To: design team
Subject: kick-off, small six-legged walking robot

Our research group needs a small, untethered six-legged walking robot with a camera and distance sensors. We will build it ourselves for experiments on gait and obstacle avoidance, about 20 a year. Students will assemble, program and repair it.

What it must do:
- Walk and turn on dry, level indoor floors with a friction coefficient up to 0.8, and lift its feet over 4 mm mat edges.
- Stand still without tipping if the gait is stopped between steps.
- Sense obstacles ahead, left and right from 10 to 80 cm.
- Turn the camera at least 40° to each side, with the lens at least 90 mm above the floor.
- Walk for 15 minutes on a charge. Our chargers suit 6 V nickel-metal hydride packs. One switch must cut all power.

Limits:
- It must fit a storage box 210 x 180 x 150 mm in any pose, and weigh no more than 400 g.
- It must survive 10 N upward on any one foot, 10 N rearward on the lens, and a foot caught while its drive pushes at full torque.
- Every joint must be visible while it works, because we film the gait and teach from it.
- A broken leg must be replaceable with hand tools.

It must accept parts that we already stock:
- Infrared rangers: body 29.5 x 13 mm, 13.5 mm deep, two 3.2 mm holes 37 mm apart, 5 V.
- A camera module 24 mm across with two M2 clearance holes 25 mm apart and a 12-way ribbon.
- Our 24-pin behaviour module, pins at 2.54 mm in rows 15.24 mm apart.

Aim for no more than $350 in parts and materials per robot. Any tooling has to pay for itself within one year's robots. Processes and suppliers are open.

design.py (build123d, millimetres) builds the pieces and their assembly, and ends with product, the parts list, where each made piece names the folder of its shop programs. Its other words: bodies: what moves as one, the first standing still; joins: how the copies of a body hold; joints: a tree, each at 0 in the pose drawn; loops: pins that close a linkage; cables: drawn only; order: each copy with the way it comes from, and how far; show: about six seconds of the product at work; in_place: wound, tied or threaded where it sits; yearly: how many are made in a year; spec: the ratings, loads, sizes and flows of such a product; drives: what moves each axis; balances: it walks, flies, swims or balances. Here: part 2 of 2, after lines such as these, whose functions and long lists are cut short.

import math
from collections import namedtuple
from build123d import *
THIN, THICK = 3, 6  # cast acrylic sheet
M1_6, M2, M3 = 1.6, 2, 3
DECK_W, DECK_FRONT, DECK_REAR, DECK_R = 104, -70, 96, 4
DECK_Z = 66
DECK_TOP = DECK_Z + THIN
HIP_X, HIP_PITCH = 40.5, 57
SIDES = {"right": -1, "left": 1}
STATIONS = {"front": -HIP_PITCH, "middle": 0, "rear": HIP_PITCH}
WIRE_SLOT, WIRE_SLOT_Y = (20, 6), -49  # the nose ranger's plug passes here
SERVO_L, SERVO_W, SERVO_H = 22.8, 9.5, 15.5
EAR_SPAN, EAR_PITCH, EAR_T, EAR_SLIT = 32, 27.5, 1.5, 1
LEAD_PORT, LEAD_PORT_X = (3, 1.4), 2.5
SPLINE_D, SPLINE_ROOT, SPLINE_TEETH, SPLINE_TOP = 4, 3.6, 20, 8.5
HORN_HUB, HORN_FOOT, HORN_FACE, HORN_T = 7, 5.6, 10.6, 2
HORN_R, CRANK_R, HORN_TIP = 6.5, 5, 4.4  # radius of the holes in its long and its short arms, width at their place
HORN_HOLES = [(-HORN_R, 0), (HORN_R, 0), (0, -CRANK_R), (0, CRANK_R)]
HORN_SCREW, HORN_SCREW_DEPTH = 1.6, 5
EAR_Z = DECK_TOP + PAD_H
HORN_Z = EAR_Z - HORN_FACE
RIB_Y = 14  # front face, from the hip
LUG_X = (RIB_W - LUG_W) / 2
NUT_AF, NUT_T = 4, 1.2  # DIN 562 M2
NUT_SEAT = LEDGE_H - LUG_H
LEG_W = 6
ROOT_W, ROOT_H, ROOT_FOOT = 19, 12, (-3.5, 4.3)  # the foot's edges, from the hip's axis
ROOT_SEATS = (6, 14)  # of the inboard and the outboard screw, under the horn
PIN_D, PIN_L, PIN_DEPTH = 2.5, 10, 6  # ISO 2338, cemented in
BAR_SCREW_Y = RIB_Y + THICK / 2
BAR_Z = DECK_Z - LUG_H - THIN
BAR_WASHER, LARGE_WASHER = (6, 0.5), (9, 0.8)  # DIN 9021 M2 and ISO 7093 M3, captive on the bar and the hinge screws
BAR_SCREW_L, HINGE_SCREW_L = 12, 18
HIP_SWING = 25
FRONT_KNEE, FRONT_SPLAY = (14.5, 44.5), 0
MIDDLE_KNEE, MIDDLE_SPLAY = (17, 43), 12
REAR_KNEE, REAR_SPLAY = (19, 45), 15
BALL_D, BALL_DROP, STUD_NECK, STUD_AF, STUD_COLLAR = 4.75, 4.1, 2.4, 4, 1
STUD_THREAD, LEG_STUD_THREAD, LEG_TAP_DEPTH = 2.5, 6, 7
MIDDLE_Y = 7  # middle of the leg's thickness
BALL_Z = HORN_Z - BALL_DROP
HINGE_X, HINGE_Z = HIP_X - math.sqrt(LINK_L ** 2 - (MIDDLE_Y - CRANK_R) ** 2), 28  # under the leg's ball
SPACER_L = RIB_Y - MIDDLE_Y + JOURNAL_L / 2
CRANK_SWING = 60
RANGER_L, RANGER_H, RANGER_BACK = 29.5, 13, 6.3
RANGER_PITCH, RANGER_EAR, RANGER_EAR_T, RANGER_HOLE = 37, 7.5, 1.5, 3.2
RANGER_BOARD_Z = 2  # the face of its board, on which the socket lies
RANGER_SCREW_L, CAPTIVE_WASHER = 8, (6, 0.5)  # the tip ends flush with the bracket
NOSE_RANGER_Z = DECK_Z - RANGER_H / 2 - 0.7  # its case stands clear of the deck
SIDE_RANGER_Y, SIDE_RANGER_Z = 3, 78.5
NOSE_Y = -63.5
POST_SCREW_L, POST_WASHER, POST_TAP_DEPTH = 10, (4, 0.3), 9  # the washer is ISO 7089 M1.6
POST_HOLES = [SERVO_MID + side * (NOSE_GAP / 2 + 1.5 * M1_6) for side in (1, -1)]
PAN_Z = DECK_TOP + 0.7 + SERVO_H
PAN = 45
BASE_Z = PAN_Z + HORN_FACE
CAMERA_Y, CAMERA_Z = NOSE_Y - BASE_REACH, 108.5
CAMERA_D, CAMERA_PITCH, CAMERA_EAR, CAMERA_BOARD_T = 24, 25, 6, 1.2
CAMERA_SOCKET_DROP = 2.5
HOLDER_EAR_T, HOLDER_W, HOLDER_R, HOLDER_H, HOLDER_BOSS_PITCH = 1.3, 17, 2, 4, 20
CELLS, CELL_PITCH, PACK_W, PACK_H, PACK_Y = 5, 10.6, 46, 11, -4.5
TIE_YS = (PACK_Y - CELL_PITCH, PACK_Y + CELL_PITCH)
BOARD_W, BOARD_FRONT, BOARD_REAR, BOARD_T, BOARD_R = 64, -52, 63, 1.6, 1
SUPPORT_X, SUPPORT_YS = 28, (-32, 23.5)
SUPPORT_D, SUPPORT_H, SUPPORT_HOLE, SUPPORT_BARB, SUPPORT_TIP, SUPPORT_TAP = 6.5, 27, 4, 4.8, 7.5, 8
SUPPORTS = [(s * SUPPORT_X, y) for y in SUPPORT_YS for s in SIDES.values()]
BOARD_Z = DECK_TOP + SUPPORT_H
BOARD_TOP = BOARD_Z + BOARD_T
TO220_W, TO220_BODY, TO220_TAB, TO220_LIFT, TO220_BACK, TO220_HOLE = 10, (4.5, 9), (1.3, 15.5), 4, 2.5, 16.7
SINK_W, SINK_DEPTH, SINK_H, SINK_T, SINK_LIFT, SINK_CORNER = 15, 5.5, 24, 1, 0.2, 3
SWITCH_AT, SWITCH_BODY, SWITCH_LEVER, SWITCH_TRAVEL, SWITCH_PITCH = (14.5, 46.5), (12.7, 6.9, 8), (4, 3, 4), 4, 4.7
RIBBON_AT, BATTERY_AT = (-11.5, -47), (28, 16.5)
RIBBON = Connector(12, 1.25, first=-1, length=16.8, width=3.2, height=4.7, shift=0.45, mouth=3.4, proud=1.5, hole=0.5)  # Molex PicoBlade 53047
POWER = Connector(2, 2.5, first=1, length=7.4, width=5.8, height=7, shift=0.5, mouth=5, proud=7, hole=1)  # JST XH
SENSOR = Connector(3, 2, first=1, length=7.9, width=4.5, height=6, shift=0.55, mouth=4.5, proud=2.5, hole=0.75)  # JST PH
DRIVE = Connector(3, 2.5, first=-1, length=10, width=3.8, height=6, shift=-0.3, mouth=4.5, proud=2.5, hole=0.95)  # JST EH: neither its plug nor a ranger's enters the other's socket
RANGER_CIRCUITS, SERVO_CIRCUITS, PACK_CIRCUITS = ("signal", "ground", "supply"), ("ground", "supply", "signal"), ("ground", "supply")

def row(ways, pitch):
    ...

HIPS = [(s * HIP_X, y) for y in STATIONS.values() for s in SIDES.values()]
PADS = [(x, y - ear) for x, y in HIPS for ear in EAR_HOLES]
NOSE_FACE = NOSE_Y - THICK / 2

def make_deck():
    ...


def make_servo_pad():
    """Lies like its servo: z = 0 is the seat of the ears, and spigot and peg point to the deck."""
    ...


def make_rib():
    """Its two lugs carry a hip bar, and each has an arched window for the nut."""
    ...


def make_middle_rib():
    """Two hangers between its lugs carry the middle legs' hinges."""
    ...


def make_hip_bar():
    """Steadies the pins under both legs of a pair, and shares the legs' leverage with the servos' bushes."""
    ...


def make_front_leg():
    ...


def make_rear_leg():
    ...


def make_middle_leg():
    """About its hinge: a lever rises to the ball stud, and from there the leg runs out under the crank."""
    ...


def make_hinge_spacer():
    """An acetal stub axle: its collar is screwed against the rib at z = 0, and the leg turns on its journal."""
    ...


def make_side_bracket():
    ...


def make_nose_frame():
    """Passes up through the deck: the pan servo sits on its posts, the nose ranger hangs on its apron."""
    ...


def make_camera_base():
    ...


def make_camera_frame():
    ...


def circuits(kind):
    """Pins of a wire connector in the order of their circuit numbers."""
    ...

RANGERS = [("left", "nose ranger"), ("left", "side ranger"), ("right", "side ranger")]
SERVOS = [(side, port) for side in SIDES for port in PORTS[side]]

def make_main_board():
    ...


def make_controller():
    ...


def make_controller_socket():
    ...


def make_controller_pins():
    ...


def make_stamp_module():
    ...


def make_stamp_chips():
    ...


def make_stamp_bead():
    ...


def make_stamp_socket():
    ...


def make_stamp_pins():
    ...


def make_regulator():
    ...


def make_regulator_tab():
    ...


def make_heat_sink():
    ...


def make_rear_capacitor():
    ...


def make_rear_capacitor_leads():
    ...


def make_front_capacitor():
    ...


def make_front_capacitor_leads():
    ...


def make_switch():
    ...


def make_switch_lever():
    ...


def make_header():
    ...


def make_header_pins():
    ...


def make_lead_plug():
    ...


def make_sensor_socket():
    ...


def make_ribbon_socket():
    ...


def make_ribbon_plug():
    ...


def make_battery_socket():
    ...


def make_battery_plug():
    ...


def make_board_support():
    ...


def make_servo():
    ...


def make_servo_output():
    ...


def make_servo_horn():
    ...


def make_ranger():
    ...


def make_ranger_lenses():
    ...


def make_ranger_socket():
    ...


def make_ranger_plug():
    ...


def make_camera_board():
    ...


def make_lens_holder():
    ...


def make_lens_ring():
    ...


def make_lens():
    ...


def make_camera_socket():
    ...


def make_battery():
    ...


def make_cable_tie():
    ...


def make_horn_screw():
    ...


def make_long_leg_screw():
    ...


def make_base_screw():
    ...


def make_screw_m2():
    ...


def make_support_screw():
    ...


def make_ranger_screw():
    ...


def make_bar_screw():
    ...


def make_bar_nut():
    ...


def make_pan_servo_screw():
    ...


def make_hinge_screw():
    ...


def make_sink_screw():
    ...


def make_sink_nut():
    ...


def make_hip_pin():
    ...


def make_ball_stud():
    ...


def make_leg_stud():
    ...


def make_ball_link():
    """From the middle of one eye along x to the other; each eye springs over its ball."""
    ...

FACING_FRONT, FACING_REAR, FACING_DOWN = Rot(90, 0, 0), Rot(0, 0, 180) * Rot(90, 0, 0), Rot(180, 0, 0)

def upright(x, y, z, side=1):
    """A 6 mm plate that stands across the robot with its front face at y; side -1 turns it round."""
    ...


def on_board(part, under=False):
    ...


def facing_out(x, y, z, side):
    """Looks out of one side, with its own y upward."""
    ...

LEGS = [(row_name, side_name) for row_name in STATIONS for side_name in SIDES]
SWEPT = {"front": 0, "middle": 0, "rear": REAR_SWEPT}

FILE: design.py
hips = {(r, s): Pos(SIDES[s] * HIP_X, STATIONS[r], 0) * Rot(0, 0, SIDES[s] * SWEPT[r]) for r, s in LEGS}
CORNERS = [leg for leg in LEGS if leg[0] != "middle"]
lugs = [Pos(SIDES[s] * LUG_X, STATIONS[r] + BAR_SCREW_Y, 0) for r, s in CORNERS]
pan_axis = Pos(0, NOSE_Y, PAN_Z)
servo_places = [Pos(x, y, EAR_Z) * Rot(0, 0, -90) * FACING_DOWN for x, y in HIPS] + [pan_axis]
horn_places = [hips[leg] * Pos(0, 0, EAR_Z) * FACING_DOWN for leg in LEGS] + [pan_axis]
hinges = [Pos(s * HINGE_X, RIB_Y, HINGE_Z) * FACING_FRONT for s in SIDES.values()]
crank_balls = {s: Vector(s * HIP_X, CRANK_R, BALL_Z) for s in SIDES.values()}
leg_balls = {s: Vector(s * HINGE_X, MIDDLE_Y, BALL_Z) for s in SIDES.values()}
links = [Plane(leg_balls[s], x_dir=crank_balls[s] - leg_balls[s], z_dir=(0, 0, 1)).location for s in SIDES.values()]
ranger_places = [Pos(0, NOSE_FACE, NOSE_RANGER_Z) * FACING_FRONT] + [
    facing_out(s * DECK_W / 2, SIDE_RANGER_Y, SIDE_RANGER_Z, s) * Rot(0, 0, 180) for s in SIDES.values()]
ranger_sockets = [place * Pos(0, -RANGER_H / 2, RANGER_BOARD_Z + SENSOR.shift + SENSOR.width / 2) * Rot(90, 0, 0) * Rot(0, 0, 180) for place in ranger_places]
camera = Pos(0, CAMERA_Y, CAMERA_Z) * FACING_FRONT
holder_place = camera * Pos(0, 0, CAMERA_BOARD_T)
camera_socket_place = camera * Pos(0, -CAMERA_SOCKET_DROP, 0) * FACING_DOWN
sockets = {port: on_board(port, under=True) for port in SERVOS + RANGERS}
PLUGGED = [port for port in SERVOS if port[1] != "spare"]
sink_axis = on_board("Regulator") * Pos(0, TO220_BACK, TO220_HOLE) * FACING_FRONT


# ================================================================ wiring
CORE_D, CORE_PITCH = 0.8, 0.85
CHANNEL_X, INLET_X = 33.2, 26  # leads run back between servos and supports, then in under their plugs
INLET_Z, RANGER_INLET_Z = 79, 74
CHANNEL_Z = {"front servo": 71.5, "pan servo": 74.5, "nose ranger": 74.5, "middle servo": 77.5, "side ranger": 80.5}
SERVO_CORES, RANGER_CORES = ("brown plastic", "red plastic", "orange plastic"), ("black plastic", "red plastic", "orange plastic")
UP, DOWN, AFT, AHEAD = (0, 0, 1), (0, 0, -1), (0, 1, 0), (0, -1, 0)


def cores(way, finishes, d=CORE_D):
    """Cores along a way of (body, point, direction, step from one core to the next or a list of their offsets)."""
    def offset(step, k):
        return step[k] if isinstance(step, list) else Vector(step) * (k - (len(finishes) - 1) / 2)

    return [{"d": d, "finish": finish, "through": [[body, list(Vector(at) + offset(step, k)), list(heading)] for body, at, heading, step in way]}
            for k, finish in enumerate(finishes)]


def plug_end(socket, kind, carried):
    """The back of the plug in a socket, and the offsets there of the ground, supply and signal cores, by the circuits that carry them."""
    offsets = {use: socket.x_axis.direction * x for use, (x, _) in zip(carried, circuits(kind))}
    return (socket * Pos(0, kind.shift, kind.height + kind.proud)).position, [offsets[use] for use in ("ground", "supply", "signal") if use in offsets]


def lead(side_name, port):
    """The three cores from a servo or ranger to its plug under the board: ground, supply, signal. A ranger's lead is wired pin to pin."""
    s, c, servo = SIDES[side_name], CORE_PITCH, "servo" in port
    inward, outward, level, top = (-s, 0, 0), (s, 0, 0), CHANNEL_Z.get(port), EAR_Z + SERVO_H
    along, stacked = (0, -c, 0), (0, 0, -c)
    channel = [((s * CHANNEL_X, SUPPORT_YS[1], level), AFT, stacked)]
    if port == "pan servo":
        way = [((LEAD_PORT_X, NOSE_Y, PAN_Z - SERVO_H + 1), DOWN, (c, 0, 0)), ((LEAD_PORT_X, NOSE_Y + 3.5, DECK_Z + 1), AFT, (c, 0, 0)),
               ((LEAD_PORT_X, NOSE_Y + 8, DECK_TOP + 1.5), UP, (c, 0, 0)), ((-6, NOSE_Y + 10, level + 1), outward, (0, 0, c))]
    elif port == "nose ranger":
        end, pins = plug_end(ranger_sockets[0], SENSOR, RANGER_CIRCUITS)
        way = [(end, DOWN, pins), (end + (0, 6, -5), AFT, (c, 0, 0)), ((4, STATIONS["front"], BAR_Z + THIN), UP, (c, 0, 0)),
               ((5, WIRE_SLOT_Y, DECK_TOP), UP, (c, 0, 0)), ((12, WIRE_SLOT_Y, level), outward, stacked)]
    elif port == "side ranger":
        end, pins = plug_end(ranger_sockets[1 + (s > 0)], SENSOR, RANGER_CIRCUITS)
        way = [(end, UP, pins), (end + (-5 * s, 0, 4.5), inward, stacked), ((s * HIP_X, end.Y + 2, top + 2.5), inward, along),
               ((s * CHANNEL_X, end.Y + 5, top - 3), DOWN, along), ((s * CHANNEL_X, end.Y + 12, level), AFT, stacked)]
    else:
        y = STATIONS[port.split()[0]] - LEAD_PORT_X
        way = [((s * HIP_X, y, top - 1), UP, along), ((s * (HIP_X + CHANNEL_X) / 2, y, top + 2.8), inward, along), ((s * CHANNEL_X, y, top - 1), DOWN, along)]
        if level:
            way += [((s * CHANNEL_X, y + 9, level), AFT, stacked)]
        else:
            way, channel = way + [((s * CHANNEL_X, y - 9, INLET_Z), AHEAD, (0, 0, c))], []
    if port in ("pan servo", "nose ranger"):
        way += [((s * CHANNEL_X, SUPPORT_YS[0] - 4, level), AFT, stacked)]
    end, pins = plug_end(sockets[side_name, port], *((DRIVE, SERVO_CIRCUITS) if servo else (SENSOR, RANGER_CIRCUITS)))
    inlet = (s * INLET_X, max(end.Y, SUPPORT_YS[1] + SUPPORT_D), INLET_Z if servo else RANGER_INLET_Z)
    way += channel + [(inlet, inward, stacked), (end, UP, pins)]
    return cores([("frame", *point) for point in way], SERVO_CORES if servo else RANGER_CORES)


def ribbon():
    step, back = (RIBBON.pitch, 0, 0), Pos(0, RIBBON.shift, RIBBON.height + RIBBON.proud)
    start, end = [(socket * back).position for socket in (on_board("Ribbon socket"), camera_socket_place)]
    return cores([("frame", start, UP, step),
                  ("frame", (RIBBON_AT[0] * 0.6, BOARD_FRONT - 1, CAMERA_Z + 10), AHEAD, step),
                  ("camera", end, AHEAD, step)], ["white plastic"] * RIBBON.ways, 1)


def battery_leads():
    (x, y, top), step = plug_end(on_board("Battery socket"), POWER, PACK_CIRCUITS)
    way = [((PACK_W / 2 - 3, y, DECK_TOP + PACK_H), UP), ((x - 0.5, y, BOARD_Z - 9), (1, 0, 0)), ((CHANNEL_X + 1, y, BOARD_Z), UP),
           ((x + 9, y, top + 3), UP), ((x + 4.5, y, top + 7.5), (-1, 0, 0)), ((x, y, top + 3), DOWN), ((x, y, top), DOWN)]
    return cores([("frame", at, heading, step) for at, heading in way], ["white plastic", "red plastic"], 1.3)


if __name__ == "__main__":
    servo, output, horn, horn_screw = make_servo(), make_servo_output(), make_servo_horn(), make_horn_screw()
    pad, plain_rib, bar, bracket = make_servo_pad(), make_rib(), make_hip_bar(), make_side_bracket()
    front_leg, middle_leg, rear_leg, pin = make_front_leg(), make_middle_leg(), make_rear_leg(), make_hip_pin()
    stud, leg_stud, link, spacer = make_ball_stud(), make_leg_stud(), make_ball_link(), make_hinge_spacer()
    long_screw, bar_screw, bar_nut, hinge_screw, pan_servo_screw = make_long_leg_screw(), make_bar_screw(), make_bar_nut(), make_hinge_screw(), make_pan_servo_screw()
    base_screw, screw_m2, ranger_screw, sensor_socket = make_base_screw(), make_screw_m2(), make_ranger_screw(), make_sensor_socket()
    ranger, lenses, ranger_socket, ranger_plug = make_ranger(), make_ranger_lenses(), make_ranger_socket(), make_ranger_plug()
    support, support_screw, tie = make_board_support(), make_support_screw(), make_cable_tie()
    header, pins, lead_plug, ribbon_plug = make_header(), make_header_pins(), make_lead_plug(), make_ribbon_plug()

    assembly = Compound(children=[
        Pos(0, 0, DECK_Z) * make_deck(),  # Deck-1
        *[place * pad for place in servo_places[:-1]],  # Servo pad
        *[upright(0, STATIONS[r] + RIB_Y, DECK_Z) * plain_rib for r in ("front", "rear")],  # Rib
        upright(0, RIB_Y, DECK_Z) * make_middle_rib(),  # Middle rib-1
        upright(0, NOSE_FACE, DECK_Z) * make_nose_frame(),  # Nose frame-1
        *[facing_out(s * (DECK_W / 2 - THICK), SIDE_RANGER_Y, DECK_TOP, s) * bracket for s in SIDES.values()],  # Side bracket
        *[place * servo for place in servo_places],  # Servo
        *[place * output for place in horn_places],  # Servo output
        *[place * horn for place in horn_places],  # Servo horn
        *[place * Pos(0, 0, HORN_FACE) * horn_screw for place in horn_places],  # Horn screw
        *[Pos(x, y, EAR_Z + EAR_T) * screw_m2 for x, y in PADS],  # Ear screw
        *[pan_axis * Pos(x, 0, 0) * pan_servo_screw for x in POST_HOLES],  # Pan servo screw
        *[hips["front", s] * upright(0, -THICK / 2, HORN_Z, SIDES[s]) * front_leg for s in SIDES],  # Front leg
        *[hips["rear", s] * upright(0, -THICK / 2, HORN_Z, SIDES[s]) * rear_leg for s in SIDES],  # Rear leg
        *[hips[leg] * Pos(-SIDES[leg[1]] * HORN_R, 0, HORN_Z - ROOT_SEATS[0]) * FACING_DOWN * screw_m2 for leg in CORNERS],  # Leg screw
        *[hips[leg] * Pos(SIDES[leg[1]] * HORN_R, 0, HORN_Z - ROOT_SEATS[1]) * FACING_DOWN * long_screw for leg in CORNERS],  # Long leg screw
        *[hips[leg] * Pos(0, 0, HORN_Z - ROOT_H + PIN_DEPTH - PIN_L) * pin for leg in CORNERS],  # Hip pin
        *[Pos(0, STATIONS[r], BAR_Z) * bar for r in ("front", "rear")],  # Hip bar
        *[place * Pos(0, 0, BAR_Z) * FACING_DOWN * bar_screw for place in lugs],  # Bar screw
        *[place * Pos(0, 0, DECK_Z + NUT_SEAT) * bar_nut for place in lugs],  # Bar nut
        *[Pos(ball) * Pos(0, 0, BALL_DROP) * FACING_DOWN * stud for ball in crank_balls.values()],  # Ball stud
        *[place * link for place in links],  # Ball link
        *[Pos(ball) * Pos(0, 0, -BALL_DROP) * leg_stud for ball in leg_balls.values()],  # Leg stud
        *[upright(s * HINGE_X, MIDDLE_Y - THICK / 2, HINGE_Z, s) * middle_leg for s in SIDES.values()],  # Middle leg
        *[place * spacer for place in hinges],  # Hinge spacer
        *[place * Pos(0, 0, SPACER_L) * hinge_screw for place in hinges],  # Hinge screw
        *[place * ranger for place in ranger_places],  # Ranger
        *[place * lenses for place in ranger_places],  # Ranger lenses
        *[place * ranger_socket for place in ranger_sockets],  # Ranger socket
        *[place * ranger_plug for place in ranger_sockets + [sockets[port] for port in RANGERS]],  # Ranger plug
        *[place * Pos(x, y, RANGER_EAR_T) * ranger_screw for place in ranger_places for x, y in row(2, RANGER_PITCH)],  # Ranger screw
        Pos(0, NOSE_Y, BASE_Z) * make_camera_base(),  # Camera base-1
        *[Pos(x, NOSE_Y, BASE_Z + THIN) * base_screw for x in (-HORN_R, HORN_R)],  # Base screw
        upright(0, CAMERA_Y, BASE_Z + THIN) * make_camera_frame(),  # Camera frame-1
        camera * make_camera_board(),  # Camera board-1
        holder_place * make_lens_holder(),  # Lens holder-1
        holder_place * make_lens_ring(),  # Lens ring-1
        holder_place * make_lens(),  # Lens-1
        camera_socket_place * make_camera_socket(),  # Camera socket-1
        *[holder_place * Pos(x, y, HOLDER_EAR_T) * screw_m2 for x, y in row(2, CAMERA_PITCH)],  # Camera screw
        Pos(0, PACK_Y, DECK_TOP) * make_battery(),  # Battery-1
        *[Pos(0, y, DECK_Z) * tie for y in TIE_YS],  # Cable tie
        *[Pos(x, y, DECK_TOP) * support for x, y in SUPPORTS],  # Board support
        *[Pos(x, y, DECK_Z) * FACING_DOWN * support_screw for x, y in SUPPORTS],  # Support screw
        Pos(0, 0, BOARD_Z) * make_main_board(),  # Main board-1
        on_board("Controller") * make_controller(),  # Controller-1
        on_board("Controller") * make_controller_socket(),  # Controller socket-1
        on_board("Controller") * make_controller_pins(),  # Controller pins-1
        on_board("Stamp") * make_stamp_module(),  # Stamp module-1
        on_board("Stamp") * make_stamp_chips(),  # Stamp chips-1
        on_board("Stamp") * make_stamp_bead(),  # Stamp bead-1
        on_board("Stamp") * make_stamp_socket(),  # Stamp socket-1
        on_board("Stamp") * make_stamp_pins(),  # Stamp pins-1
        *[sockets[port] * header for port in SERVOS],  # Header
        *[sockets[port] * pins for port in SERVOS],  # Header pins
        *[sockets[port] * lead_plug for port in PLUGGED],  # Lead plug
        *[sockets[port] * sensor_socket for port in RANGERS],  # Sensor socket
        on_board("Regulator") * make_regulator(),  # Regulator-1
        on_board("Regulator") * make_regulator_tab(),  # Regulator tab-1
        on_board("Regulator") * make_heat_sink(),  # Heat sink-1
        sink_axis * Pos(0, 0, TO220_TAB[0]) * make_sink_screw(),  # Sink screw-1
        sink_axis * Pos(0, 0, -SINK_T) * FACING_DOWN * make_sink_nut(),  # Sink nut-1
        on_board("Rear capacitor") * make_rear_capacitor(),  # Rear capacitor-1
        on_board("Rear capacitor") * make_rear_capacitor_leads(),  # Rear capacitor leads-1
        on_board("Front capacitor", under=True) * make_front_capacitor(),  # Front capacitor-1
        on_board("Front capacitor", under=True) * make_front_capacitor_leads(),  # Front capacitor leads-1
        on_board("Switch") * make_switch(),  # Switch-1
        on_board("Switch") * make_switch_lever(),  # Switch lever-1
        on_board("Ribbon socket") * make_ribbon_socket(),  # Ribbon socket-1
        *[place * ribbon_plug for place in (on_board("Ribbon socket"), camera_socket_place)],  # Ribbon plug
        on_board("Battery socket") * make_battery_socket(),  # Battery socket-1
        on_board("Battery socket") * make_battery_plug(),  # Battery plug-1
    ])


# ================================================================ product
def copies(piece, *numbers):
    return [f"{piece}-{n}" for n in numbers]


def acrylic(piece):
    return {"folder": piece.lower().replace(" ", "_"), "material": "acrylic", "finish": "clear"}


def bought(name, material, finish, grams, **more):
    return {"bought": name, "material": material, "finish": finish, "grams": grams, **more}


def thread(d, start, end, male=False):
    return {"male": male, "d": d, "pitch": {1.6: 0.35, 2: 0.4, 3: 0.5}[d], "from": list(start), "to": list(end)}


def put(pieces, way, travel):
    return {"put": pieces, "from": list(way), "travel": travel}


def foot_reach(knee, splay):
    """From the hip out to the middle of the sole."""
    return knee[0] + knee[1] * math.tan(math.radians(splay)) + LEG_W / 2


def leg_name(leg):
    return f"{leg[0]} {leg[1]}"


SERVO_UNIT = "hobby servo sub-micro 6 g, plastic gears 250:1, potentiometer, 0.08 N m at 6 V, 0.35 A"
RANGER_UNIT = "infrared distance sensor Sharp GP2D12, 10 to 80 cm, 5 V 33 mA"
CAMERA_UNIT = "camera module, 128 x 123 CMOS sensor with M12 lens, 5 V 5 mA"
CONTROLLER_UNIT = "microcontroller ATmega32-16P in a turned-pin DIP-40 socket"
STAMP_UNIT = "BASIC Stamp 2 module in a turned-pin DIP-24 socket"
HEADER_UNIT = "board connector JST EH, 3 ways, keyed, 3 A"
REGULATOR_UNIT = "low-drop regulator SPX2920U-5.0, TO-220, 5 V 0.4 A"
REAR_CAP_UNIT = "electrolytic capacitor 1000 uF 16 V, axial 10 x 28"
FRONT_CAP_UNIT = "electrolytic capacitor 2200 uF 16 V, radial 12.5 x 20"
SWITCH_UNIT = "power slide switch for circuit boards, one pole, 3 A, black"
STALL, STEADY, SPEED = 0.08, 0.03, 500  # N m, N m, degrees a second
KNOCK = 10  # N, three times the robot's weight


def servo_side(n):
    return copies("Servo output", n) + copies("Servo horn", n) + copies("Horn screw", n)


def fit_servo(n, screws, side):
    """Servo, the screws in its ears, horn and its screw; side is the way from which the horn comes."""
    return [put(copies("Servo", n) + copies("Servo output", n), UP, 25), put(screws, UP, 25),
            put(copies("Servo horn", n), side, 25), put(copies("Horn screw", n), side, 25)]


def fit_corner_pair(row_name, n):
    """Legs and bar of the first (front) or second (rear) pair; each leg has its pin cemented in first."""
    pair, steps = (2 * n - 1, 2 * n), []
    for k, c in enumerate(pair, 1):
        group = f"pinned leg {c}"
        steps += [{"group": group, "steps": [{"put": copies(f"{row_name.title()} leg", k)}, put(copies("Hip pin", c), DOWN, 10)]}, put([f"@{group}"], DOWN, 25)]
    return steps + [put(copies("Leg screw", *pair), DOWN, 25), put(copies("Long leg screw", *pair), DOWN, 25),
                    put(copies("Bar nut", *pair), AFT, 10), put(copies("Hip bar", n), DOWN, 25), put(copies("Bar screw", *pair), DOWN, 25)]


def fit_middle_leg(k):
    """The link springs over the crank's ball; the leg comes up with its axle in it, springs its own ball into the link, and is screwed to the rib."""
    group = f"hinged leg {k}"
    return [put(copies("Ball stud", k), DOWN, 25), put(copies("Ball link", k), DOWN, 10),
            {"group": group, "steps": [{"put": copies("Middle leg", k)}, put(copies("Leg stud", k), UP, 15), put(copies("Hinge spacer", k), AFT, 15)]},
            put([f"@{group}"], DOWN, 40), put(copies("Hinge screw", k), AHEAD, 25)]


LIFT, LINK_SWING = 10, 20  # a middle leg and its link stay within these over the crank's range

bodies, joints, drives, loops = {"frame": ["Deck-1"]}, [], [], []
for n, leg in enumerate(LEGS, 1):
    name, s, k = leg_name(leg), SIDES[leg[1]], 1 + (n - 1) % 2
    at, motor = [*HIPS[n - 1], HORN_Z], [f"Servo-{n}", f"Servo output-{n}"]
    if leg in CORNERS:  # positive swings the foot to the rear
        c = CORNERS.index(leg) + 1
        bodies[f"{name} leg"] = servo_side(n) + [f"{leg[0].title()} leg-{k}", f"Leg screw-{c}", f"Long leg screw-{c}", f"Hip pin-{c}"]
        joints.append({"name": f"{name} hip", "type": "hinge", "on": "frame", "moves": f"{name} leg", "at": at, "axis": [0, 0, s],
                       "range": [-HIP_SWING - SWEPT[leg[0]], HIP_SWING - SWEPT[leg[0]]]})
        drives.append({"joint": f"{name} hip", "by": motor, "rated": STEADY, "peak": STALL, "speed": SPEED})
    else:  # positive lifts the foot
        bodies[f"{name} crank"] = servo_side(n) + [f"Ball stud-{k}"]
        bodies[f"{name} leg"], bodies[f"{name} link"] = [f"Middle leg-{k}", f"Leg stud-{k}"], [f"Ball link-{k}"]
        joints.append({"name": f"{name} crank", "type": "hinge", "on": "frame", "moves": f"{name} crank", "at": at, "axis": [0, 0, s], "range": [-CRANK_SWING, CRANK_SWING]})
        joints.append({"name": f"{name} lift", "type": "hinge", "on": "frame", "moves": f"{name} leg", "at": [s * HINGE_X, MIDDLE_Y, HINGE_Z], "axis": [0, -s, 0], "range": [-LIFT, LIFT]})
        joints.append({"name": f"{name} link", "type": "ball", "on": f"{name} leg", "moves": f"{name} link", "at": list(leg_balls[s]), "axis": [0, 0, s],
                       "range": {way: [-LINK_SWING, LINK_SWING] for way in ("tilt", "lean", "turn")}})
        loops.append({"between": [f"{name} link", f"{name} crank"], "type": "ball", "at": list(crank_balls[s]), "axis": [0, 0, 1]})
        drives.append({"joint": f"{name} crank", "by": motor, "rated": STEADY, "peak": STALL, "speed": SPEED})
bodies["camera"] = servo_side(7) + copies("Base screw", 1, 2) + copies("Camera screw", 1, 2) + ["Ribbon plug-2"] + [
    f"{piece}-1" for piece in ("Camera base", "Camera frame", "Camera board", "Lens holder", "Lens ring", "Lens", "Camera socket")]
joints.append({"name": "camera pan", "type": "hinge", "on": "frame", "moves": "camera", "at": [0, NOSE_Y, PAN_Z], "axis": [0, 0, 1], "range": [-PAN, PAN]})
drives.append({"joint": "camera pan", "by": ["Servo-7", "Servo output-7"], "rated": STEADY, "peak": STALL, "speed": SPEED})
bodies["switch lever"] = ["Switch lever-1"]
joints.append({"name": "power off", "type": "slide", "on": "frame", "moves": "switch lever", "at": [*SWITCH_AT, BOARD_TOP + SWITCH_BODY[2]], "axis": [-1, 0, 0],
               "range": [0, SWITCH_TRAVEL], "holds_by": ["Switch-1", "Switch lever-1"]})

# The rear feet stand further from their hips than the front ones, so they swing less for the same step
REACH = {"front": foot_reach(FRONT_KNEE, FRONT_SPLAY), "rear": foot_reach(REAR_KNEE, REAR_SPLAY)}
STRIDE = {r: round(math.degrees(math.asin(math.sin(math.radians(HIP_SWING)) * REACH["front"] / reach))) for r, reach in REACH.items()}
PRESS, RAISE = -50, 50  # the pressing foot goes down by about 6, and lifts its side's corner feet as far


def shift_weight(down, up):
    return {"move": {f"middle {down} crank": PRESS, f"middle {up} crank": RAISE}, "seconds": 0.5}


def stride(lifted, standing, look):
    """The lifted side's corner legs swing forward while the standing side's push back."""
    move = {f"{r} {s} hip": way * STRIDE[r] - SWEPT[r] for r in STRIDE for s, way in ((lifted, -1), (standing, 1))}
    return {"move": {**move, "camera pan": look}, "seconds": 0.7}


CEMENTED = copies("Servo pad", *range(1, 7)) + copies("Rib", 1, 2) + copies("Side bracket", 1, 2) + ["Middle rib-1", "Nose frame-1"]
HEADER_NUMBERS, PLUG_NUMBERS = range(1, len(SERVOS) + 1), range(1, len(PLUGGED) + 1)

product = {
    "name": "Small hexapod walking robot with a camera eye",
    "yearly": 20,
    "pieces": {
        **{piece: acrylic(piece) for piece in ("Deck", "Servo pad", "Rib", "Middle rib", "Hip bar", "Front leg", "Middle leg",
                                               "Rear leg", "Side bracket", "Nose frame", "Camera base", "Camera frame")},
        "Hinge spacer": {"folder": "hinge_spacer", "material": "acetal (POM)", "finish": "white plastic"},
        "Main board": {"folder": "main_board", "material": "FR4", "finish": "#2f7d4a plastic"},
        "Servo": bought(SERVO_UNIT, "ABS", "#f4643c plastic", 5.4),
        "Servo output": bought(SERVO_UNIT, "acetal (POM)", "white plastic", 0.2, threads=[thread(HORN_SCREW, (0, 0, SPLINE_TOP), (0, 0, SPLINE_TOP - HORN_SCREW_DEPTH))]),
        "Servo horn": bought("servo horn, aluminium, two long and two short arms, 20 teeth, tapped M2", "aluminium 6061-T6", "aluminium", 0.7,
                             threads=[thread(M2, (x, y, HORN_FACE), (x, y, HORN_FACE - HORN_T)) for x, y in HORN_HOLES]),
        # Base, leg, bar, hinge and sink screws and the ball studs are bought with a nylon locking patch, as liquid threadlocker crazes acrylic; they are listed plain
        "Horn screw": {"bought": "ISO7045 M1.6x6"},
        "Base screw": {"bought": "ISO7045 M2x5"},
        "Ear screw": {"bought": "ISO7045 M2x8", "finish": "blackened steel"},
        **{piece: {"bought": "ISO7045 M2x8"} for piece in ("Leg screw", "Camera screw")},
        "Long leg screw": {"bought": "ISO7045 M2x16"},
        "Hip pin": {"bought": "ISO2338 2.5x10"},
        **{piece: bought(f"pan head screw M{d} x {length} with captive {size} washer", "steel", finish, grams, threads=[thread(d, (0, 0, 0), (0, 0, washer[1] - length), True)])
           for piece, d, length, size, washer, finish, grams in (("Ranger screw", M3, RANGER_SCREW_L, "small", CAPTIVE_WASHER, "blackened steel", 0.8),
                                                                 ("Pan servo screw", M1_6, POST_SCREW_L, "plain", POST_WASHER, "blackened steel", 0.2),
                                                                 ("Bar screw", M2, BAR_SCREW_L, "large", BAR_WASHER, "zinc steel", 0.5),
                                                                 ("Hinge screw", M3, HINGE_SCREW_L, "large", LARGE_WASHER, "zinc steel", 1.6))},
        "Bar nut": bought("square nut DIN 562 M2", "steel", "zinc steel", 0.12, threads=[thread(M2, (0, 0, 0), (0, 0, NUT_T))]),
        "Support screw": {"bought": "ISO7045 M3x10"},
        "Sink screw": {"bought": "ISO7045 M3x6"},
        "Sink nut": {"bought": "ISO4032 M3"},
        **{piece: bought(f"ball stud 4.75, M2 x {length}, for model linkages", "steel", "nickel", grams, threads=[thread(M2, (0, 0, 0), (0, 0, -length), True)])
           for piece, length, grams in (("Ball stud", STUD_THREAD, 0.6), ("Leg stud", LEG_STUD_THREAD, 0.7))},
        "Ball link": bought("double-ended snap-on ball link for 4.75 balls, 20 between centres, for model linkages", "PA6", "white plastic", 0.3),
        "Ranger": bought(RANGER_UNIT, "ABS", "#1e1e20 plastic", 3.2),
        "Ranger lenses": bought(RANGER_UNIT, "acrylic", "#120c14 plastic", 0.1),
        "Ranger socket": bought(RANGER_UNIT, "PA6", "white plastic", 0.2),
        "Ranger plug": bought("crimp plug JST PHR-3, 2 A", "PA6", "white plastic", 0.15),
        "Camera board": bought(CAMERA_UNIT, "FR4", "#2f7d4a plastic", 2),
        "Lens holder": bought(CAMERA_UNIT, "ABS", "black plastic", 3),
        "Lens ring": bought(CAMERA_UNIT, "ABS", "#b9b5ac plastic", 0.8),
        "Lens": bought(CAMERA_UNIT, "glass", "clear", 0.2),
        "Camera socket": bought(CAMERA_UNIT, "PA6", "#efe6cf plastic", 0.3),
        "Battery": bought("battery pack NiMH 5 x AAA, 6 V 800 mAh, sleeved, with PTC strap and leads", "nickel-metal hydride cells", "black plastic", 58),
        "Cable tie": bought("cable tie 2.5 x 160, nylon, 80 N", "pa66", "natural white nylon", 0.45, flexible=True),
        "Board support": bought("circuit board support 27 mm, snap-lock tip, M3 foot, nylon", "PA6", "#e8e4d6 plastic", 1, threads=[thread(M3, (0, 0, 0), (0, 0, SUPPORT_TAP))]),
        "Controller": bought(CONTROLLER_UNIT, "epoxy", "#3a3836 plastic", 5.5),
        "Controller socket": bought(CONTROLLER_UNIT, "PBT-GF30", "black plastic", 1.8),
        "Controller pins": bought(CONTROLLER_UNIT, "brass, tinned", "tin", 2),
        "Stamp module": bought(STAMP_UNIT, "FR4", "#4f9a6c plastic", 1.3),
        "Stamp chips": bought(STAMP_UNIT, "epoxy", "#3a3836 plastic", 0.5),
        "Stamp bead": bought(STAMP_UNIT, "epoxy", "#8fc9ae plastic", 0.1),
        "Stamp socket": bought(STAMP_UNIT, "PBT-GF30", "black plastic", 1.1),
        "Stamp pins": bought(STAMP_UNIT, "brass, tinned", "tin", 1.3),
        "Header": bought(HEADER_UNIT, "PA6", "white plastic", 0.15),
        "Header pins": bought(HEADER_UNIT, "brass, tinned", "tin", 0.08),
        "Lead plug": bought("crimp plug JST EHR-3, keyed, 3 A", "PA6", "white plastic", 0.2),
        "Sensor socket": bought("board connector JST PH, 3 ways, keyed, 2 A", "brass pins in PA6", "white plastic", 0.2),
        "Regulator": bought(REGULATOR_UNIT, "epoxy", "black plastic", 0.5),
        "Regulator tab": bought(REGULATOR_UNIT, "copper, tinned", "tin", 1.5),
        "Heat sink": bought("heat sink for TO-220, channel 15 x 5.5 x 24, 40 K/W", "aluminium 5052-H32", "aluminium", 1.4),
        "Rear capacitor": bought(REAR_CAP_UNIT, "aluminium, sleeved", "black plastic", 3),
        "Rear capacitor leads": bought(REAR_CAP_UNIT, "copper, tinned", "tin", 0.1),
        "Front capacitor": bought(FRONT_CAP_UNIT, "aluminium, sleeved", "grey plastic", 3.5),
        "Front capacitor leads": bought(FRONT_CAP_UNIT, "copper, tinned", "tin", 0.1),
        "Switch": bought(SWITCH_UNIT, "zinc steel", "blackened steel", 1.54),
        "Switch lever": bought(SWITCH_UNIT, "pom", "black plastic", 0.3),
        "Ribbon socket": bought("board connector Molex PicoBlade, 12 ways, 1 A", "brass pins in PA6", "#efe6cf plastic", 0.3),
        "Ribbon plug": bought("crimp plug Molex PicoBlade, 12 ways, 1 A", "PA6", "#efe6cf plastic", 0.2),
        "Battery socket": bought("board connector JST XH, 2 ways, 3 A", "brass pins in PA6", "white plastic", 0.3),
        "Battery plug": bought("crimp plug JST XHP-2, 3 A", "PA6", "white plastic", 0.3),
    },
    "bodies": bodies,

    "joins": [
        *[[piece, "Deck-1", "glue"] for piece in CEMENTED],
        ["Camera frame-1", "Camera base-1", "glue"],
        *[[f"Hip pin-{c}", f"{r.title()} leg-{1 + (SIDES[s] > 0)}", "glue"] for c, (r, s) in enumerate(CORNERS, 1)],
        ["Heat sink-1", "Main board-1", "glue"],  # bedded in epoxy, so that a knock doesn't bend the regulator's leads
        *[[piece, "Main board-1", "solder"] for piece in copies("Header pins", *HEADER_NUMBERS) + copies("Sensor socket", 1, 2, 3) + [
            f"{name}-1" for name in ("Controller pins", "Stamp pins", "Regulator tab", "Rear capacitor leads", "Front capacitor leads", "Switch", "Ribbon socket", "Battery socket")]],
        ["Stamp chips-1", "Stamp module-1", "solder"], ["Stamp bead-1", "Stamp module-1", "solder"], ["Camera socket-1", "Camera board-1", "solder"],
        ["Lens ring-1", "Lens holder-1", "glue"],
        *[[piece, "Main board-1", "snap"] for piece in copies("Board support", 1, 2, 3, 4)],
        *[[f"Header pins-{n}", f"Header-{n}", "press"] for n in HEADER_NUMBERS],  # as bought
        # The plugs hold by their sprung contacts and come off by hand
        *[[f"Lead plug-{n}", f"Header-{n}", "press"] for n in PLUG_NUMBERS],
        *[[f"Ranger plug-{3 + n}", f"Sensor socket-{n}", "press"] for n in (1, 2, 3)],
        *[[f"Ranger plug-{n}", f"Ranger socket-{n}", "press"] for n in (1, 2, 3)],
        ["Ribbon plug-1", "Ribbon socket-1", "press"], ["Ribbon plug-2", "Camera socket-1", "press"], ["Battery plug-1", "Battery socket-1", "press"],
        *[[piece, held, "tie"] for piece in copies("Cable tie", 1, 2) for held in ("Battery-1", "Deck-1")],
    ],
    "joints": joints,
    "loops": loops,
    "drives": drives,
    "balances": True,
    # Supply rails
    #   VBAT battery pack, 6 V and 7.2 V fresh from the charger, through its two leads, a 3 A resettable fuse and the slide switch, which stops all drives: 2.6 A at most
    #   +6V  3 A step-down converter from VBAT, under the board; it holds a fresh pack down to 6 V and passes a lower one through: the servos, 2.5 A with every one stalled
    #   +5V  low-drop regulator from VBAT, on the heat sink, 0.15 A: controller, stamp module, rangers and camera
    # Each of the seven servos has its H-bridge and potentiometer inside, and a three-core lead (ground, +6V, pulse from PB0 to PB4, PC6 or PC7, none of them a programming pin),
    # cut to length and crimped to a keyed JST EH plug; all eight of these sockets under the board are wired alike.
    # Each of the three rangers has a three-core lead (1 analogue output to PA0 to PA2, 2 ground, 3 +5V) with a keyed JST PH plug at both ends, wired pin to pin.
    # The camera has a twelve-core ribbon (+5V, grounds, six logic lines on PD2 to PD7, video to PA3), arched for the pan.
    # The pack is charged in place: its plug comes off the top of the board and goes to the charger.
    "cables": [core for port in PLUGGED + RANGERS for core in lead(*port)] + ribbon() + battery_leads(),
    "order": [
        {"put": ["Deck-1"]},
        put(copies("Servo pad", *range(1, 7)), UP, 20),
        put(copies("Side bracket", 1, 2), UP, 20),
        put(copies("Rib", 1, 2) + ["Middle rib-1", "Nose frame-1"], DOWN, 25),
        *[step for n in range(1, 7) for step in fit_servo(n, copies("Ear screw", 2 * n - 1, 2 * n), DOWN)],
        *fit_corner_pair("rear", 2),
        *fit_corner_pair("front", 1),
        *fit_middle_leg(1),
        *fit_middle_leg(2),
        *fit_servo(7, copies("Pan servo screw", 1, 2), UP),
        *[step for n, way in enumerate((AHEAD, (-1, 0, 0), (1, 0, 0)), 1) for step in (
            put([f"Ranger-{n}", f"Ranger lenses-{n}", f"Ranger socket-{n}"], way, 25), put(copies("Ranger screw", 2 * n - 1, 2 * n), way, 25),
            put([f"Ranger plug-{n}"], DOWN if n == 1 else UP, 15))],
        put(["Battery-1"], UP, 30),
        {"put": copies("Cable tie", 1, 2), "in_place": "tied"},
        put(copies("Board support", 1, 2, 3, 4), UP, 30),
        put(copies("Support screw", 1, 2, 3, 4), DOWN, 25),
        {"group": "regulator", "steps": [
            {"put": ["Regulator-1", "Regulator tab-1"]}, put(["Heat sink-1"], (1, 0, 0), 15), put(["Sink screw-1"], (-1, 0, 0), 15), put(["Sink nut-1"], (1, 0, 0), 15)]},
        {"group": "controller board", "steps": [
            {"put": ["Main board-1"]},
            put(copies("Sensor socket", 1, 2, 3), DOWN, 20),
            put(["Controller-1", "Controller socket-1", "Controller pins-1"], UP, 20),
            put(["Stamp module-1", "Stamp chips-1", "Stamp bead-1", "Stamp socket-1", "Stamp pins-1"], UP, 20),
            put(["Ribbon socket-1", "Battery socket-1"], UP, 20),
            put(["Switch-1", "Switch lever-1"], UP, 20),
            put(["Rear capacitor-1", "Rear capacitor leads-1"], UP, 20),
            *[put([f"Header-{n}", f"Header pins-{n}"], DOWN, 20) for n in HEADER_NUMBERS],
            put(["Front capacitor-1", "Front capacitor leads-1"], DOWN, 20),
            put(["@regulator"], UP, 30)]},
        put(["@controller board"], UP, 40),
        *[put([plug], DOWN, 35) for plug in copies("Ranger plug", 4, 5, 6) + copies("Lead plug", *PLUG_NUMBERS)],  # through the deck's rear window
        {"group": "camera bracket", "steps": [{"put": ["Camera base-1"]}, put(["Camera frame-1"], UP, 20)]},
        put(["@camera bracket"], UP, 30),
        put(copies("Base screw", 1, 2), UP, 30),
        put(["Camera board-1", "Lens holder-1", "Lens ring-1", "Lens-1", "Camera socket-1"], AHEAD, 25),
        put(copies("Camera screw", 1, 2), AHEAD, 25),
        put(["Ribbon plug-2"], AFT, 10),
        put(["Ribbon plug-1", "Battery plug-1"], UP, 20),
    ],
    "show": [
        shift_weight("right", "left"), stride("right", "left", -PAN),
        shift_weight("left", "right"), stride("left", "right", 0),
        shift_weight("right", "left"), stride("right", "left", PAN),
        shift_weight("left", "right"), stride("left", "right", 0),
        {"move": {drive["joint"]: 0 for drive in drives}, "seconds": 0.8},
    ],
    "spec": {
        "grams": 300,
        "volts": 6,
        "loads": [  # set down hard on one foot of each kind, a front foot caught with its servo at stall, a knock on the camera, a plug pushed home
            *[{"on": f"{r.title()} leg-2", "newtons": KNOCK, "way": list(UP), "at": list((hips[r, "left"] * Pos(reach, 0, 0)).position)} for r, reach in REACH.items()],
            {"on": "Middle leg-2", "newtons": KNOCK, "way": list(UP), "at": [HIP_X + foot_reach(MIDDLE_KNEE, MIDDLE_SPLAY), MIDDLE_Y, 0]},
            {"on": "Front leg-1", "newtons": round(1000 * STALL / REACH["front"], 1), "way": list(AFT), "at": [-HIP_X - REACH["front"], STATIONS["front"], 0]},
            {"on": "Lens ring-1", "newtons": KNOCK, "way": list(AFT)},
            {"on": "Battery plug-1", "newtons": 3 * KNOCK, "way": list(DOWN)},
        ],
    },
}
